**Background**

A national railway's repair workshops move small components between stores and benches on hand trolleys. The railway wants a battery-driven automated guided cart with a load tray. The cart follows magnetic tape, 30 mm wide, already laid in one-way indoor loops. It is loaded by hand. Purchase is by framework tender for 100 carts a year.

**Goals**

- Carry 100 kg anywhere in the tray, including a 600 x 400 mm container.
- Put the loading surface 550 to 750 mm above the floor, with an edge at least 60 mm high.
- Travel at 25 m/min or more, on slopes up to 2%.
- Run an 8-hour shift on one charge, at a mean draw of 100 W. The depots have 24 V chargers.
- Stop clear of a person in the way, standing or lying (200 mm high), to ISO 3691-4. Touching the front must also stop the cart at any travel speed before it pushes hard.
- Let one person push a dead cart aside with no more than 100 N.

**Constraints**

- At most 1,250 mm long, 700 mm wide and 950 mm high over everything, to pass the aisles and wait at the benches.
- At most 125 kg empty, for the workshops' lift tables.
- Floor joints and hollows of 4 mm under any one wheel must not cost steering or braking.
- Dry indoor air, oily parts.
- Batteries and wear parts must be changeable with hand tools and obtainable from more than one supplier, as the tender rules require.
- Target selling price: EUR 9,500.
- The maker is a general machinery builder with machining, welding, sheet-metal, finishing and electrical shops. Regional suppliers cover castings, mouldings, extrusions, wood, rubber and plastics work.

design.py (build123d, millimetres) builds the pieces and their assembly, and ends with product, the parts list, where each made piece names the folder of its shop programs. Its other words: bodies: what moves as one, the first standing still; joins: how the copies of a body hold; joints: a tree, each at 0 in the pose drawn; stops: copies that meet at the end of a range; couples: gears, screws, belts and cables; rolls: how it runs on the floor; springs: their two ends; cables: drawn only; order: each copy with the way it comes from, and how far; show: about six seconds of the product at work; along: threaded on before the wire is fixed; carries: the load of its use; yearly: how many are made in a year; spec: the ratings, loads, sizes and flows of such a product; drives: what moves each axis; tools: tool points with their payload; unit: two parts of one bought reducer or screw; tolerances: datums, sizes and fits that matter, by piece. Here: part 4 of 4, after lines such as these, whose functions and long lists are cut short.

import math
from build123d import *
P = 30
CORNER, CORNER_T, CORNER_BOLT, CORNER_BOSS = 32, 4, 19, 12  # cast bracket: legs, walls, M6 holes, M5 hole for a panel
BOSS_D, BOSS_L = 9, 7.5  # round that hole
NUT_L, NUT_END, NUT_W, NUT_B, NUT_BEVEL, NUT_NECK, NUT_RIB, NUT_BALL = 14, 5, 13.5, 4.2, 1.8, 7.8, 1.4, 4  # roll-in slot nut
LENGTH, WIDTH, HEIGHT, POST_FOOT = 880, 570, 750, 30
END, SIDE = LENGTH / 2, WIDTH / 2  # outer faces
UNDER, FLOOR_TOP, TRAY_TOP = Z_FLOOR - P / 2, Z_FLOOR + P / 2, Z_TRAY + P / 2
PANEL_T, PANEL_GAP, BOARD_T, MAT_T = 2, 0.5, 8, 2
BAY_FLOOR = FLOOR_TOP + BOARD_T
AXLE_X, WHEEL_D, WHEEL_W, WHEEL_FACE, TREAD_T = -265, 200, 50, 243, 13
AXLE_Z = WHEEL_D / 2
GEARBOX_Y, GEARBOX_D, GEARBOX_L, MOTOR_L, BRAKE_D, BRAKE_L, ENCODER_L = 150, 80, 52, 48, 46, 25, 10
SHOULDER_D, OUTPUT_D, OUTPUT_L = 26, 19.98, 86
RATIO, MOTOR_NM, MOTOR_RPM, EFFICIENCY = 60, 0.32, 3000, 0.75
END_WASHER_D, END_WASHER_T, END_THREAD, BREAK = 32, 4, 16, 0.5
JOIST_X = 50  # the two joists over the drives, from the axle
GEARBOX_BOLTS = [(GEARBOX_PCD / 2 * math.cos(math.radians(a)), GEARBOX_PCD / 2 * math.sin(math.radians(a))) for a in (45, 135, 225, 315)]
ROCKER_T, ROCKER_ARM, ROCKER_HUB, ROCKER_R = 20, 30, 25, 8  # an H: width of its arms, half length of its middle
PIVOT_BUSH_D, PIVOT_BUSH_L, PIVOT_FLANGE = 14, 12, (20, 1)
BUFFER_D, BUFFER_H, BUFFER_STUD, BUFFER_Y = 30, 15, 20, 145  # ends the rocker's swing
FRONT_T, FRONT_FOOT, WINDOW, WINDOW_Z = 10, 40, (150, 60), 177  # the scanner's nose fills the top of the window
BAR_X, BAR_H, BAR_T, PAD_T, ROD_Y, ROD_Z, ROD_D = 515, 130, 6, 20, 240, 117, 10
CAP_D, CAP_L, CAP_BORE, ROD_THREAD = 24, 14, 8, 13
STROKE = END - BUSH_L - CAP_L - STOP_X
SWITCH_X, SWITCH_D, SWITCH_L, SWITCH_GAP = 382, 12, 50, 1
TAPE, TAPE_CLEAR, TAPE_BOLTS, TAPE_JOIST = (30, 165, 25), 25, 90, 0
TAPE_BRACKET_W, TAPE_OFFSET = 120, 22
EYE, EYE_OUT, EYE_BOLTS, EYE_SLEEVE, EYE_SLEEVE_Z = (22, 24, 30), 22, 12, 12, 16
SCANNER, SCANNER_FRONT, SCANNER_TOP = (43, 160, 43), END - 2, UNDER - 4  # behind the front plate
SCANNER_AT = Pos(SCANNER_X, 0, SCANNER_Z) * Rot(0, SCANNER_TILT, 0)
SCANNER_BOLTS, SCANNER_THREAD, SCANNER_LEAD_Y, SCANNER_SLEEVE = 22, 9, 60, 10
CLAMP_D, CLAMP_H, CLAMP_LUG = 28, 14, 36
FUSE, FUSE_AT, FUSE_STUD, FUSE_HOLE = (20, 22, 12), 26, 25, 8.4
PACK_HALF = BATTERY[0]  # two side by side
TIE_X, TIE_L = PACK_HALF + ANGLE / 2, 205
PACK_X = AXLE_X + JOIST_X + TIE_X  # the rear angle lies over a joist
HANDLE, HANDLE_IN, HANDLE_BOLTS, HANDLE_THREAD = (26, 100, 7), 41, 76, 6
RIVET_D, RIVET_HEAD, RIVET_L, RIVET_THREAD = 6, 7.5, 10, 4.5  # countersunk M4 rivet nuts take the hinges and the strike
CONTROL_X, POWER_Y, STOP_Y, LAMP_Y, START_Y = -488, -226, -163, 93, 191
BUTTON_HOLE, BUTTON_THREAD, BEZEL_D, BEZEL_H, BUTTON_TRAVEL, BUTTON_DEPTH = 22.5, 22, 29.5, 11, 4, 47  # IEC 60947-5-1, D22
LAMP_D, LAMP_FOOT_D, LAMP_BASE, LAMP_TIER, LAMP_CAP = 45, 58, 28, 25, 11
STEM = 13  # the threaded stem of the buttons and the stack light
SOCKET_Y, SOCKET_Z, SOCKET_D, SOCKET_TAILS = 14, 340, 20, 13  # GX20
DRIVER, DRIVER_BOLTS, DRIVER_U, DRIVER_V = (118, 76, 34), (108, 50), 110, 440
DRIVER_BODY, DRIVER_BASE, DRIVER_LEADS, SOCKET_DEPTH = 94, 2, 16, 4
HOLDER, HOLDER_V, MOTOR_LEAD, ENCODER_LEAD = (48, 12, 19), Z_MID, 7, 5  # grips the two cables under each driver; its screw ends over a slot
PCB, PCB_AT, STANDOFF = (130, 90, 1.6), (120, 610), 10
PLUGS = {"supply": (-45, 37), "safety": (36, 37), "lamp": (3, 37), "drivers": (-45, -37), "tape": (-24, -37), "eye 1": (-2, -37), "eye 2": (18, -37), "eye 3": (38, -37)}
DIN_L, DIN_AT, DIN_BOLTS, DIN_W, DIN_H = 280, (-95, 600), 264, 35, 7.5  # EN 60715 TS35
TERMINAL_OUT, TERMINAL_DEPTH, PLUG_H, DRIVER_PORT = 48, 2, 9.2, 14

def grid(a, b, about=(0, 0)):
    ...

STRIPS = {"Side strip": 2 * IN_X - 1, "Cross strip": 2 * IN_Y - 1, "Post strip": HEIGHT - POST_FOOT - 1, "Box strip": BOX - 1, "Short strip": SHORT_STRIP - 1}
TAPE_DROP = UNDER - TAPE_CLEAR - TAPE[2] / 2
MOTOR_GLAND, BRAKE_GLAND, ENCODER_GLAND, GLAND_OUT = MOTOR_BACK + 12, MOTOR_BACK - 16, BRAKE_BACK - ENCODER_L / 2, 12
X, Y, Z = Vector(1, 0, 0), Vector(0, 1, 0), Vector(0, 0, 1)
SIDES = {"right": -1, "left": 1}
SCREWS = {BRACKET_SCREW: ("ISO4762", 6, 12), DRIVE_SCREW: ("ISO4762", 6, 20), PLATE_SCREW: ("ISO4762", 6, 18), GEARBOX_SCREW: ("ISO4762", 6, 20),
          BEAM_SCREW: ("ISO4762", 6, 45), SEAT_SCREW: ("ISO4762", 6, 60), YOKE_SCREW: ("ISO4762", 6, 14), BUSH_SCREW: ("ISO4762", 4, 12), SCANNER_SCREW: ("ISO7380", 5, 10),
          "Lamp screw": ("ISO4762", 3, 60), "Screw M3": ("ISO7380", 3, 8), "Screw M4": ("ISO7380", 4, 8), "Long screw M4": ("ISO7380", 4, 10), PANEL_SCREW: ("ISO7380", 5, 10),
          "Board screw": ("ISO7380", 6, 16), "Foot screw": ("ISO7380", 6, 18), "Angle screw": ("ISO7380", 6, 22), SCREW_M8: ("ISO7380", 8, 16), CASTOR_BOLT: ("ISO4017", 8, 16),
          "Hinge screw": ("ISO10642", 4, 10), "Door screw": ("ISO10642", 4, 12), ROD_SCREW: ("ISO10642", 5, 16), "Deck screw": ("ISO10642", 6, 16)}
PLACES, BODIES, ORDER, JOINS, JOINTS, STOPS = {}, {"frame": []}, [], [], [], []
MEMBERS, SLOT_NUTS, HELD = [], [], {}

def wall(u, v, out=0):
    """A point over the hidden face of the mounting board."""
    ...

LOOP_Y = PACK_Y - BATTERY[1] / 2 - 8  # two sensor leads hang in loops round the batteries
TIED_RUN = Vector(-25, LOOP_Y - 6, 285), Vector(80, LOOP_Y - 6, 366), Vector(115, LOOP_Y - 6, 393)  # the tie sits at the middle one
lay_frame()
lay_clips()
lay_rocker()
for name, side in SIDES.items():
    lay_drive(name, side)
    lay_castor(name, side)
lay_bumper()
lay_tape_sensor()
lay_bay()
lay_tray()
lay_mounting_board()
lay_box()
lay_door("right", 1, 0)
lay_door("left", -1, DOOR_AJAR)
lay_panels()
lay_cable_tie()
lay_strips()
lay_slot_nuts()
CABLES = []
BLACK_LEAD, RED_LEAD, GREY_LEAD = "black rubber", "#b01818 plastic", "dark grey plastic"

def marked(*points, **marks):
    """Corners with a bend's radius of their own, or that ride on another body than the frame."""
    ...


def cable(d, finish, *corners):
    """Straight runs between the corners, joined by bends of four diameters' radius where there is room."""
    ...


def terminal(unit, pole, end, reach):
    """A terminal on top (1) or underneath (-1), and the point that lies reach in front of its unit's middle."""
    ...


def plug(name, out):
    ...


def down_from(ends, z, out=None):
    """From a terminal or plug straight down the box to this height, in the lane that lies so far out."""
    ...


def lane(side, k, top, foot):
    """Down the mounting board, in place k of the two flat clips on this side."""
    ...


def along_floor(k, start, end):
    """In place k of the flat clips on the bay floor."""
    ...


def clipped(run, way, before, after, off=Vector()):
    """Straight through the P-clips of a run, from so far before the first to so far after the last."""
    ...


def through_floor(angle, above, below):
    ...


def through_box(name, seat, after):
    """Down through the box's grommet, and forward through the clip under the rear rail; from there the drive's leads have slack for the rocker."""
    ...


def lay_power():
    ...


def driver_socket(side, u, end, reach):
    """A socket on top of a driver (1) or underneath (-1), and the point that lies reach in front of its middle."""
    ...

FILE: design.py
def lay_drive_leads():
    def over_the_motor(side, gland, off, back):
        """Through the clip under the rocker, and down into a gland from the front."""
        y, (before, after) = side * (GEARBOX_Y + gland), clipped("rocker", X, 25, 22, off)
        return marked(before + Vector(-back, 0, off.Z - 13), before, after, (AXLE_X + 80, y, 150), (AXLE_X + 80, y, AXLE_Z), (AXLE_X + BRAKE_D / 2 + GLAND_OUT, y, AXLE_Z), body="rocker")

    for name, side in SIDES.items():
        y = side * (GEARBOX_Y + MOTOR_GLAND)
        cable(MOTOR_LEAD, BLACK_LEAD, *driver_socket(side, DRIVER_LEADS, -1, 105), *through_box(name, "motor", 45),
              *marked((AXLE_X - 115, side * DRIVER_U, 140), (AXLE_X - 95, y, AXLE_Z), (AXLE_X - GEARBOX_D / 2 - GLAND_OUT, y, AXLE_Z), body="rocker"))
        cable(ENCODER_LEAD, BLACK_LEAD, *driver_socket(side, -DRIVER_LEADS, -1, 105), *through_box(name, "encoder", 46 + 12 * side), *over_the_motor(side, ENCODER_GLAND, Z * -3.5 * side, 72))
    cable(4, BLACK_LEAD, *terminal("relay", 8, -1, 60), *lane(-1, -2, 535, 310), wall(80, 305, 36), *through_box("right", "under", 22), *over_the_motor(-1, BRAKE_GLAND, Y * -4, 50))
    cable(4, BLACK_LEAD, *terminal("relay", 4, -1, 72), *lane(1, -2, 513, 336), wall(-95, 315, 4), *through_box("left", "over", 66), *over_the_motor(1, BRAKE_GLAND, Y * 4, 50))
    for side, pole, reach in ((1, 1, 70), (-1, 2, 108)):
        cable(4, GREY_LEAD, *terminal("relay", pole, -1, reach), *reversed(driver_socket(side, -DRIVER_LEADS, 1, 60)))


def lay_signals():
    contacts, button_out = HEIGHT + PANEL_T - BUTTON_DEPTH, -CONTROL_X - END - BOARD_T + 5
    for (unit, pole), y, reach, out in ((("relay", 3), STOP_Y, 68, 92), (("strip", 5), POWER_Y, 58, 100), (("relay", 4), START_Y, 78, 74)):
        ends = terminal(unit, pole, 1, reach)
        cable(4, GREY_LEAD, *ends, wall(-ends[1].Y, ends[1].Z, out), wall(-y, ends[1].Z, out), wall(-y, ends[1].Z, button_out), wall(-y, contacts, button_out))
    ends = terminal("relay", 6, 1, 88)
    cable(5, GREY_LEAD, *ends, wall(-ends[1].Y, ends[1].Z, 80), Vector(0, 0, ends[1].Z - PCB_AT[1] - PLUGS["safety"][1]) + plug("safety", 80)[1], *reversed(plug("safety", 80)))
    cable(4, GREY_LEAD, *terminal("strip", 7, 1, PCB_AT[1] + PLUGS["supply"][1] - DIN_AT[1]), *reversed(plug("supply", TERMINAL_OUT)))
    cable(5, GREY_LEAD, *plug("lamp", 54), plug("lamp", 54)[1] + Z * 68, (CONTROL_X, LAMP_Y, PCB_AT[1] + PLUGS["lamp"][1] + 68), (CONTROL_X, LAMP_Y, HEIGHT + PANEL_T + 12))
    cable(4, GREY_LEAD, *down_from(plug("drivers", 45), 540), *reversed(driver_socket(-1, DRIVER_LEADS, 1, 65)))
    tape = Vector(TAPE_JOIST + TAPE_OFFSET + TAPE[0] / 2, -TAPE[1] / 2, UNDER - TAPE_DROP)
    run = clipped("tape", X, 25, tape.X - TAPE_JOIST)
    cable(4, BLACK_LEAD, *plug("tape", 42), *lane(-1, -1, 538, 318), wall(95, 312, 4), *through_box("right", "over", 25), *run, (tape.X, run[1].Y, tape.Z), tape)
    switch = lambda side: ((SWITCH_X, side * 145, 165), (SWITCH_X, side * 145, ROD_Z), (SWITCH_X, side * (ROD_Y - CAP_D / 2 - SWITCH_GAP - SWITCH_L), ROD_Z))
    scanner = [(SCANNER_AT * Pos(-SCANNER[0] / 2 - SCANNER_SLEEVE - back, SCANNER_LEAD_Y)).position for back in (35, 0)]
    for k, angle, below, rest in ((-2, 180, HELD["right switch"][0].Z, (*clipped("right switch", -Y, 16, 20), *switch(-1))),
                                  (-1, 285, HELD["scanner"][0].Z, (*clipped("scanner", -Y, 18, 22), *scanner)), (0, 45, 200, switch(1))):
        start, end = along_floor(k, -366 - 4 * k, 272)
        over = BAY_FLOOR + 36 + 6 * k
        cable(4, BLACK_LEAD, *terminal("relay", 5 - k, -1, 69 + 3 * k), *lane(1, -1 - k, 516 - 3 * k, 334 + 5 * k), start, end, end + Vector(32, 0, over - end.Z), *through_floor(angle, over, below), *rest)
    right, left, upper = [[(where * Pos(0, -EYE[1] / 2 - EYE_SLEEVE - back, EYE_SLEEVE_Z)).position for back in (30, 0)] for where in PLACES["Obstacle sensor"]]
    flank = PACK_X + PACK_HALF + 26
    cable(4, BLACK_LEAD, *plug("eye 1", 42), *lane(-1, 0, 530, 328), (-412, -28, 322), (-405, 190, 305), *along_floor(1, -372, 330), *left)
    cable(4, BLACK_LEAD, *plug("eye 2", 42), *lane(-1, 1, 522, 335),
          *marked((-338, -88, 262), (-236, LOOP_Y, 295), (-78, LOOP_Y, 380), (-12, LOOP_Y, 380), (115, LOOP_Y, 318), (flank, LOOP_Y, 310), (flank, 190, 300), radius=56),
          *along_floor(2, 215, 380), (415, 185, BAY_FLOOR + 5), *clipped("right eye", -Y, 25, 20), right[0] + Vector(-10, 30, -4), *right)
    ceiling = HELD["upper eye, far rail"][0]
    cable(4, BLACK_LEAD, *plug("eye 3", 42), *lane(-1, 2, 514, 332),
          *marked((-345, -112, 256), (-236, LOOP_Y - 6, 286), *TIED_RUN, (flank, LOOP_Y - 6, 405), (flank, ceiling.Y - 10, 405), radius=56),
          *clipped("upper eye, far rail", X, ceiling.X - flank, 70), *clipped("upper eye, front rail", -Y, 25, 20), upper[0] + Vector(-12, 28, 0), *upper)


lay_power()
lay_drive_leads()
lay_signals()

# ================================================================ the product

BEIGE, GREY, ORANGE, RED = "#ddd3bc paint", "#8d9094 paint", "#a8501e plastic", "#e0301e plastic"
PROFILE, SHEET, STEEL, STAINLESS, PLATE, BOARD = "aluminium 6063-T6", "aluminium 5052-H32", "mild steel S235", "stainless steel 304", "aluminium 6061-T6", "phenolic laminate"
GEARMOTOR = f"brushless planetary gearbox motor 24 V 100 W {MOTOR_RPM} rpm, {RATIO}:1, wheel drive with output bearings for 2.5 kN, spring brake 0.5 N m with hand release and its switch, encoder"
WHEEL = f"drive wheel {WHEEL_D} x {WHEEL_W}, polyurethane on a cast iron centre, bore 20 with keyway, 500 kg"
CASTOR = "swivel castor, top plate 100 x 85, 100 x 32 polyurethane, crowned tread, 200 kg"
HINGE = "loose-pin butt hinge 50 mm, stainless steel"
POWER = "push button 22 mm, latching, chrome bezel, 24 V 6 A"
START = "push button 22 mm, spring return, chrome bezel, 1 NO, 24 V 6 A"
STOP = "emergency stop button 22 mm, mushroom 40, twist release, 2 NC, 24 V 6 A"
LAMP = "LED stack light 45 mm, red and green, with buzzer, M22 stem, 24 V 3 W"
SOCKET = "charge socket GX20, 4 sunk female contacts (2 of them pilots), 24 V 10 A"
ISOLATOR = "rotary battery isolator switch, 22 mm centre fixing, one pole, 48 V 40 A"


def made(material, finish, *names, **more):
    return {name: {"folder": name.lower().replace(" ", "_"), "material": material, "finish": finish, **more} for name in names}


def bought(what, material, finish, grams, *threads, **more):
    return {"bought": what, "material": material, "finish": finish, "grams": grams, **({"threads": list(threads)} if threads else {}), **more}


PITCH = {3: 0.5, 4: 0.7, 5: 0.8, 6: 1, 8: 1.25, 12: 1, 20: 1, 22: 1.5}


def thread(d, start, end, male=False):
    return {"male": male, "d": d, "pitch": PITCH[d], "from": list(start), "to": list(end)}


STEM_THREAD, NUT_THREAD = thread(BUTTON_THREAD, (0, 0, 0), (0, 0, -STEM), True), thread(BUTTON_THREAD, (0, 0, 0), (0, 0, 6))


def button(kind, what, finish, grams):
    return {f"{kind} body": bought(what, "zinc", "chrome", 35, STEM_THREAD), f"{kind} head": bought(what, "PC", finish, grams),
            f"{kind} nut": bought(what, "PA6", "black plastic", 2, NUT_THREAD), f"{kind} contacts": bought(what, "PA6", "dark grey plastic", 28)}


PIECES = {
    **made(PROFILE, "#e0d8c6 paint", "Rear post", "Side rail", "Floor rail", "Box rail", "Box post"),
    **made(PROFILE, "aluminium", "Front post", "Cross rail", "Floor joist", "Castor leg", "Castor beam", "Castor spacer"),
    **made(PROFILE, BEIGE, "Door bottom rail", "Door top rail", "Door stile", "Door hinge stile"),
    **made(PROFILE, "aluminium", "Battery angle", "Battery clamp"),
    **made("PVC", "#ddd3bc plastic", *STRIPS, flexible=True),
    **made(SHEET, BEIGE, "Tray side", "Tray front", "Tray lid", "Far panel", "Front panel", "Box side", "Box bottom", "Box cover", "Socket panel", "Rear apron"),
    **made(SHEET, "aluminium", "Tape sensor bracket", "Scanner bracket", "Corner key"),
    **made(SHEET, "#4c4a47 paint", "Box top"),
    **made(STAINLESS, "stainless steel", "Obstacle sensor bracket"),
    **made(BOARD, ORANGE, "Bay floor", "Tray deck", "Tray wall", "Mounting board"),
    **made("rubber NBR", "#14624c plastic", "Mat"),
    **made("foam", "black rubber", "Bumper pad"),
    **made("acrylic", "clear", "Pane"),
    **made(STEEL, GREY, "Switch bracket", "Bay brace"),
    **made("structural steel S355", GREY, "Bay upright"),
    **made(STEEL, "zinc steel", "Drive bracket", "Bumper stop", "Rocker yoke"),
    **made(PLATE, "aluminium", "Rocker", "Castor seat", "Front plate", "Bumper bar"),
    **made("free-cutting steel 11SMnPb30", "zinc steel", "Wheel washer", "Rod cap"),
    **made("hardened shaft steel", "chrome", "Bumper rod", "Pivot pin"),  # the shafting comes hard chromed
    **made("spring steel", "zinc steel", "Bumper spring"),
    **made("FR4", "#1c6b38 plastic", "Controller board"),
    **{name: {"bought": f"{kind} M{d}x{length}", "finish": "zinc steel"} for name, (kind, d, length) in SCREWS.items()},
    **{f"Slot nut M{d}": bought(f"T-slot nut for profile 30, slot 8, M{d}, drop-in with ball, steel", "steel", "zinc steel", 5.8, thread(d, (0, 0, NUT_RIB), (0, 0, -NUT_B))) for d in (4, 5, 6)},
    "Rivet nut": bought("blind rivet nut M4, countersunk head, sheet 1.5-3.5, steel", "steel", "zinc steel", 1.1, thread(4, (0, 0, RIVET_THREAD - RIVET_L), (0, 0, -RIVET_L))),
    "Corner bracket": bought("die-cast corner bracket 30 x 30 for slot 8, with M5 panel bosses", "aluminium A380", "aluminium", 27,
                             *[thread(5, (CORNER_BOSS, s * P / 2, CORNER_BOSS), (CORNER_BOSS, s * (P / 2 - BOSS_L), CORNER_BOSS)) for s in (-1, 1)]),
    "Lock nut M6": {"bought": "ISO7040 M6"}, "Nut M6": {"bought": "ISO4032 M6"}, "Nut M5": {"bought": "ISO4032 M5"}, "Nut M4": {"bought": "ISO4032 M4"},
    "Washer M6": {"bought": "ISO7089 M6"}, "Washer M4": {"bought": "ISO7089 M4"},
    "Switch nut": {"bought": "ISO4035 M12x1"}, "Tie rod": {"bought": f"ROD M6x{TIE_L}", "finish": "blackened steel"},
    "Pivot bush": bought("flanged composite bush 12 x 14 x 12, flange 20", "mild steel strip with sintered bronze and PTFE lining", "tin-plated steel", 4.9),
    "Rocker buffer": bought("rubber buffer 30 x 15 on a steel plate, one stud M8 x 20", "rubber", "black rubber", 28, thread(8, (0, 0, 0), (0, 0, -BUFFER_STUD), True)),
    "Pivot circlip": bought("shaft circlip DIN 471 12 x 1, groove 11.5 x 1.1", "spring steel", "blackened steel", 0.5, flexible=True),
    "Wheel key": bought("parallel key DIN6885 A 6 x 6 x 20, steel C45", "steel", "steel", 5.3),
    "Wheel centre": bought(WHEEL, "cast iron", "black paint", 2800), "Wheel tread": bought(WHEEL, "TPU", RED, 430),
    "Gearbox housing": bought(GEARMOTOR, "steel", "blackened steel", 1550, *[thread(6, (x, y, 0), (x, y, -15)) for x, y in GEARBOX_BOLTS]),
    "Gearbox output": bought(GEARMOTOR, "steel", "steel", 850, thread(8, (0, 0, OUTPUT_L), (0, 0, OUTPUT_L - END_THREAD))),
    "Brake lever": bought(GEARMOTOR, "steel", "zinc steel", 50), "Motor stator": bought(GEARMOTOR, "steel", "black paint", 820), "Motor rotor": bought(GEARMOTOR, "steel", "steel", 230),
    "Motor brake": bought(GEARMOTOR, "steel", "zinc steel", 240), "Motor encoder": bought(GEARMOTOR, "ABS", "black plastic", 30),
    "Castor plate": bought(CASTOR, "steel", "zinc steel", 295), "Castor fork": bought(CASTOR, "steel", "zinc steel", 304), "Castor wheel": bought(CASTOR, "TPU", RED, 198),
    "Ball bush": bought("linear ball bush LMH10L, oval flange", "steel", "steel", 90),
    "Bumper switch": bought("inductive safety switch M12, 2 mm, 24 V 0.3 W", "brass", "nickel", 25, thread(SWITCH_D, (0, 0, 0), (0, 0, 6 - SWITCH_L), True)),
    "Tape sensor": bought("magnetic guide sensor 165 x 30 x 25, RS-485, 24 V 2 W", "aluminium", "black paint", 250, *[thread(5, (s * TAPE_BOLTS / 2, 0, 0), (s * TAPE_BOLTS / 2, 0, 10)) for s in (-1, 1)]),
    "Safety scanner": bought("solid-state safety laser scanner for guided carts, 160 x 56 x 43, fan 150 degrees, protective field 1.1 m, warning field 4 m, 24 V 3 W", "PC", "black plastic", 170,
                             *[thread(5, (x, y, 0), (x, y - math.copysign(SCANNER_THREAD, y), 0)) for x, y in grid(SCANNER_BOLTS, SCANNER[1])]),
    "Obstacle sensor": bought("ultrasonic obstacle sensor, cone 60 degrees, range 1 m, switching point taught at 0.84 m, NPN, 24 V 0.7 W", "ABS", "black plastic", 25, *[thread(3, (s * EYE_BOLTS / 2, 0, 0), (s * EYE_BOLTS / 2, 0, 7)) for s in (-1, 1)]),
    "Battery": bought("sealed lead AGM battery 12 V 60 Ah, 278 x 175 x 175", "ABS", "black plastic", 16000),
    "Pole clamp": bought("battery pole clamp, brass", "brass", "brass", 55), "Main fuse": bought("terminal fuse 30 A 58 V", "PA6", "black plastic", 15),
    "Fuse lug": bought("ring terminal for 6 mm2, hole 8.4, tinned copper", "copper", "tin", 3), "Fuse insulator": bought("insulating flanged sleeve for an M6 fuse stud", "PA6-GF30", "black plastic", 1),
    "Fuse clamp": bought("battery pole clamp with M6 stud, brass", "brass", "brass", 60, thread(6, (FUSE_AT, 0, CLAMP_H), (FUSE_AT, 0, CLAMP_H + FUSE_STUD), True)),
    "Grommet": bought("rubber grommet 26 for a 32 hole, 8 mm panel", "rubber", "black rubber", 5, flexible=True),
    "Box grommet": bought("rubber grommet for a 25 mm hole, 25 x 19, 2 mm panel", "rubber", "black rubber", 3, flexible=True),
    "Lead clip": bought("nylon P-clip 4 mm, 10 wide, M4, black", "PA6", "black plastic", 0.55, flexible=True),
    "Bundle clip": bought("nylon P-clip 12 mm, 10 wide, M4, black", "PA6", "black plastic", 0.95, flexible=True),
    "Cable tie": bought("cable tie 3.6 x 140, nylon, 180 N", "PA6", "white plastic", 0.3, flexible=True),
    "Cable clip": bought("flat cable clip 25 mm, nylon", "PA6", "black plastic", 1.5), "Cable holder": bought("snap-in holder for a 7 and a 5 mm cable, nylon", "PA6", "black plastic", 10),
    "Pole cover": bought("insulating cover for a fused battery pole, soft PVC", "PVC", "#b01818 plastic", 14, flexible=True),
    "Door handle": bought("cabinet pull handle 100 mm, chromed zinc", "zinc", "chrome", 120, *[thread(4, (0, s * HANDLE_BOLTS / 2, 0), (0, s * HANDLE_BOLTS / 2, HANDLE_THREAD)) for s in (-1, 1)]),
    "Hinge post leaf": bought(HINGE, "stainless steel", "stainless steel", 18), "Hinge door leaf": bought(HINGE, "stainless steel", "stainless steel", 17), "Hinge pin": bought(HINGE, "stainless steel", "stainless steel", 5),
    "Magnetic catch": bought("magnetic door catch 40 N, steel case", "steel", "blackened steel", 115), "Strike": bought("strike plate for a magnetic catch, 48 x 14", "steel", "zinc steel", 13),
    **button("Power button", POWER, "black plastic", 4), **button("Start button", START, "black plastic", 4), **button("Emergency stop", STOP, "#d81e1e plastic", 15),
    "Stack light base": bought(LAMP, "ABS", "white plastic", 70, STEM_THREAD, thread(3, (0, 0, LAMP_BASE), (0, 0, LAMP_BASE - 11))), "Stack light nut": bought(LAMP, "PA6", "black plastic", 2, NUT_THREAD),
    "Green lamp": bought(LAMP, "PC", "#0f8a5a plastic", 30), "Red lamp": bought(LAMP, "PC", "#d81e1e plastic", 30), "Stack light cap": bought(LAMP, "ABS", "white plastic", 15),
    "Charge socket": bought(SOCKET, "zinc", "chrome", 22, thread(SOCKET_D, (0, 0, 0), (0, 0, 13), True)), "Charge socket nut": bought(SOCKET, "zinc", "chrome", 3, thread(SOCKET_D, (0, 0, 0), (0, 0, 2))),
    "Isolator body": bought(ISOLATOR, "PA6", "yellow plastic", 20, STEM_THREAD), "Isolator knob": bought(ISOLATOR, "PA6", "#d81e1e plastic", 10),
    "Isolator nut": bought(ISOLATOR, "PA6", "black plastic", 2, NUT_THREAD), "Isolator contacts": bought(ISOLATOR, "PA6", "dark grey plastic", 100),
    "Motor driver": bought("brushless motor driver 24 V, 8 A, 16 A peak, RS-485, encoder output", "aluminium", "black paint", 300),
    "Standoff": bought("hexagon standoff M3 x 10, male and female, brass", "brass", "brass", 2, thread(3, (0, 0, 0), (0, 0, -6), True), thread(3, (0, 0, STANDOFF), (0, 0, STANDOFF - 7))),
    "DIN rail": bought("DIN rail TS35 x 7.5", "steel", "zinc steel", 85),
    "Circuit breaker": bought("DC circuit breaker 25 A, one pole", "PA6", "white plastic", 110), "Contactor": bought("contactor 32 A with mirror contact, coil 24 V 4 W", "PA6", "light grey plastic", 480),
    "Safety relay": bought("configurable safety relay, two channels, 20 inputs of 24 V (IEC 61131-2 type 3), speed monitor for two encoders, 4 safety outputs of 2 A, 3 signal contacts, 24 V 3 W", "PA6", "yellow plastic", 235),
    "Terminal block": bought("double-level terminal strip, 7 ways, 6 mm2, 41 A, with fuses of 15, 15, 10 and 3 A", "PA6", "grey plastic", 170),
}
WHEEL_NM, WHEEL_SPEED, PAYLOAD = round(MOTOR_NM * RATIO * EFFICIENCY, 1), MOTOR_RPM * 6 / RATIO, 100

product = {
    "name": "Aluminium frame AGV cart",
    "yearly": 100,
    "pieces": PIECES,
    "bodies": BODIES,
    "joins": JOINS,
    "joints": JOINTS,
    "stops": STOPS,
    "order": ORDER,
    "couples": [{"follows": f"{name} rotor", "drive": f"{name} wheel", "ratio": RATIO, "between": [f"Motor rotor-{k}", f"Gearbox output-{k}"], "unit": True} for k, name in enumerate(SIDES, 1)],
    "drives": [{"joint": f"{name} wheel", "by": [f"Motor stator-{k}", f"Motor rotor-{k}"], "rated": WHEEL_NM, "peak": 2 * WHEEL_NM, "speed": WHEEL_SPEED, "brake": True} for k, name in enumerate(SIDES, 1)],
    "rolls": {"along": [1, 0, 0], "wheels": [[f"{name} {joint}", f"{tread}-{k}"] for joint, tread in (("wheel", "Wheel tread"), ("castor wheel", "Castor wheel")) for k, name in enumerate(SIDES, 1)]},
    "springs": [{"copy": f"Bumper spring-{k}", "from": ["frame", [END + FRONT_T, side * ROD_Y, ROD_Z]], "to": ["bumper", [BAR_X, side * ROD_Y, ROD_Z]]} for k, side in enumerate(SIDES.values(), 1)],
    "tools": [{"on": "Mat-1", "at": [0, 0, TRAY_TOP + BOARD_T + MAT_T], "payload_kg": PAYLOAD}],
    "carries": [{"on": ["Tray deck-1"], "newtons": PAYLOAD * 10}],
    "cables": CABLES,
    "tolerances": {"Rocker": {"general": "ISO 2768-mK", "datums": [[JOIST_X, ROCKER_HUB, 0]], "features": [{"at": [0, PIVOT_BUSH_D / 2, ROCKER_T / 2], "size": "H7", "ra": 1.6}]}},
    "show": [{"move": {"power button": BUTTON_TRAVEL}, "seconds": 0.2}, {"light": True, "seconds": 0.3}, {"move": {"start button": BUTTON_TRAVEL}, "seconds": 0.2}, {"move": {"start button": 0}, "seconds": 0.1},
             {"move": {"roll": 700}, "seconds": 2}, {"move": {"bumper": STROKE}, "seconds": 0.4}, {"move": {"roll": 0, "bumper": 0, "right castor": 180, "left castor": 180}, "seconds": 1.6},
             {"move": {"right door": 100, "left door": 100}, "seconds": 1.2}, {"move": {"right door": 0, "left door": 0}, "seconds": 1}],
    "spec": {"grams": 98000,
             "size": [1130, None, None], "volts": 24, "watts": 100, "run_hours": 8},
}
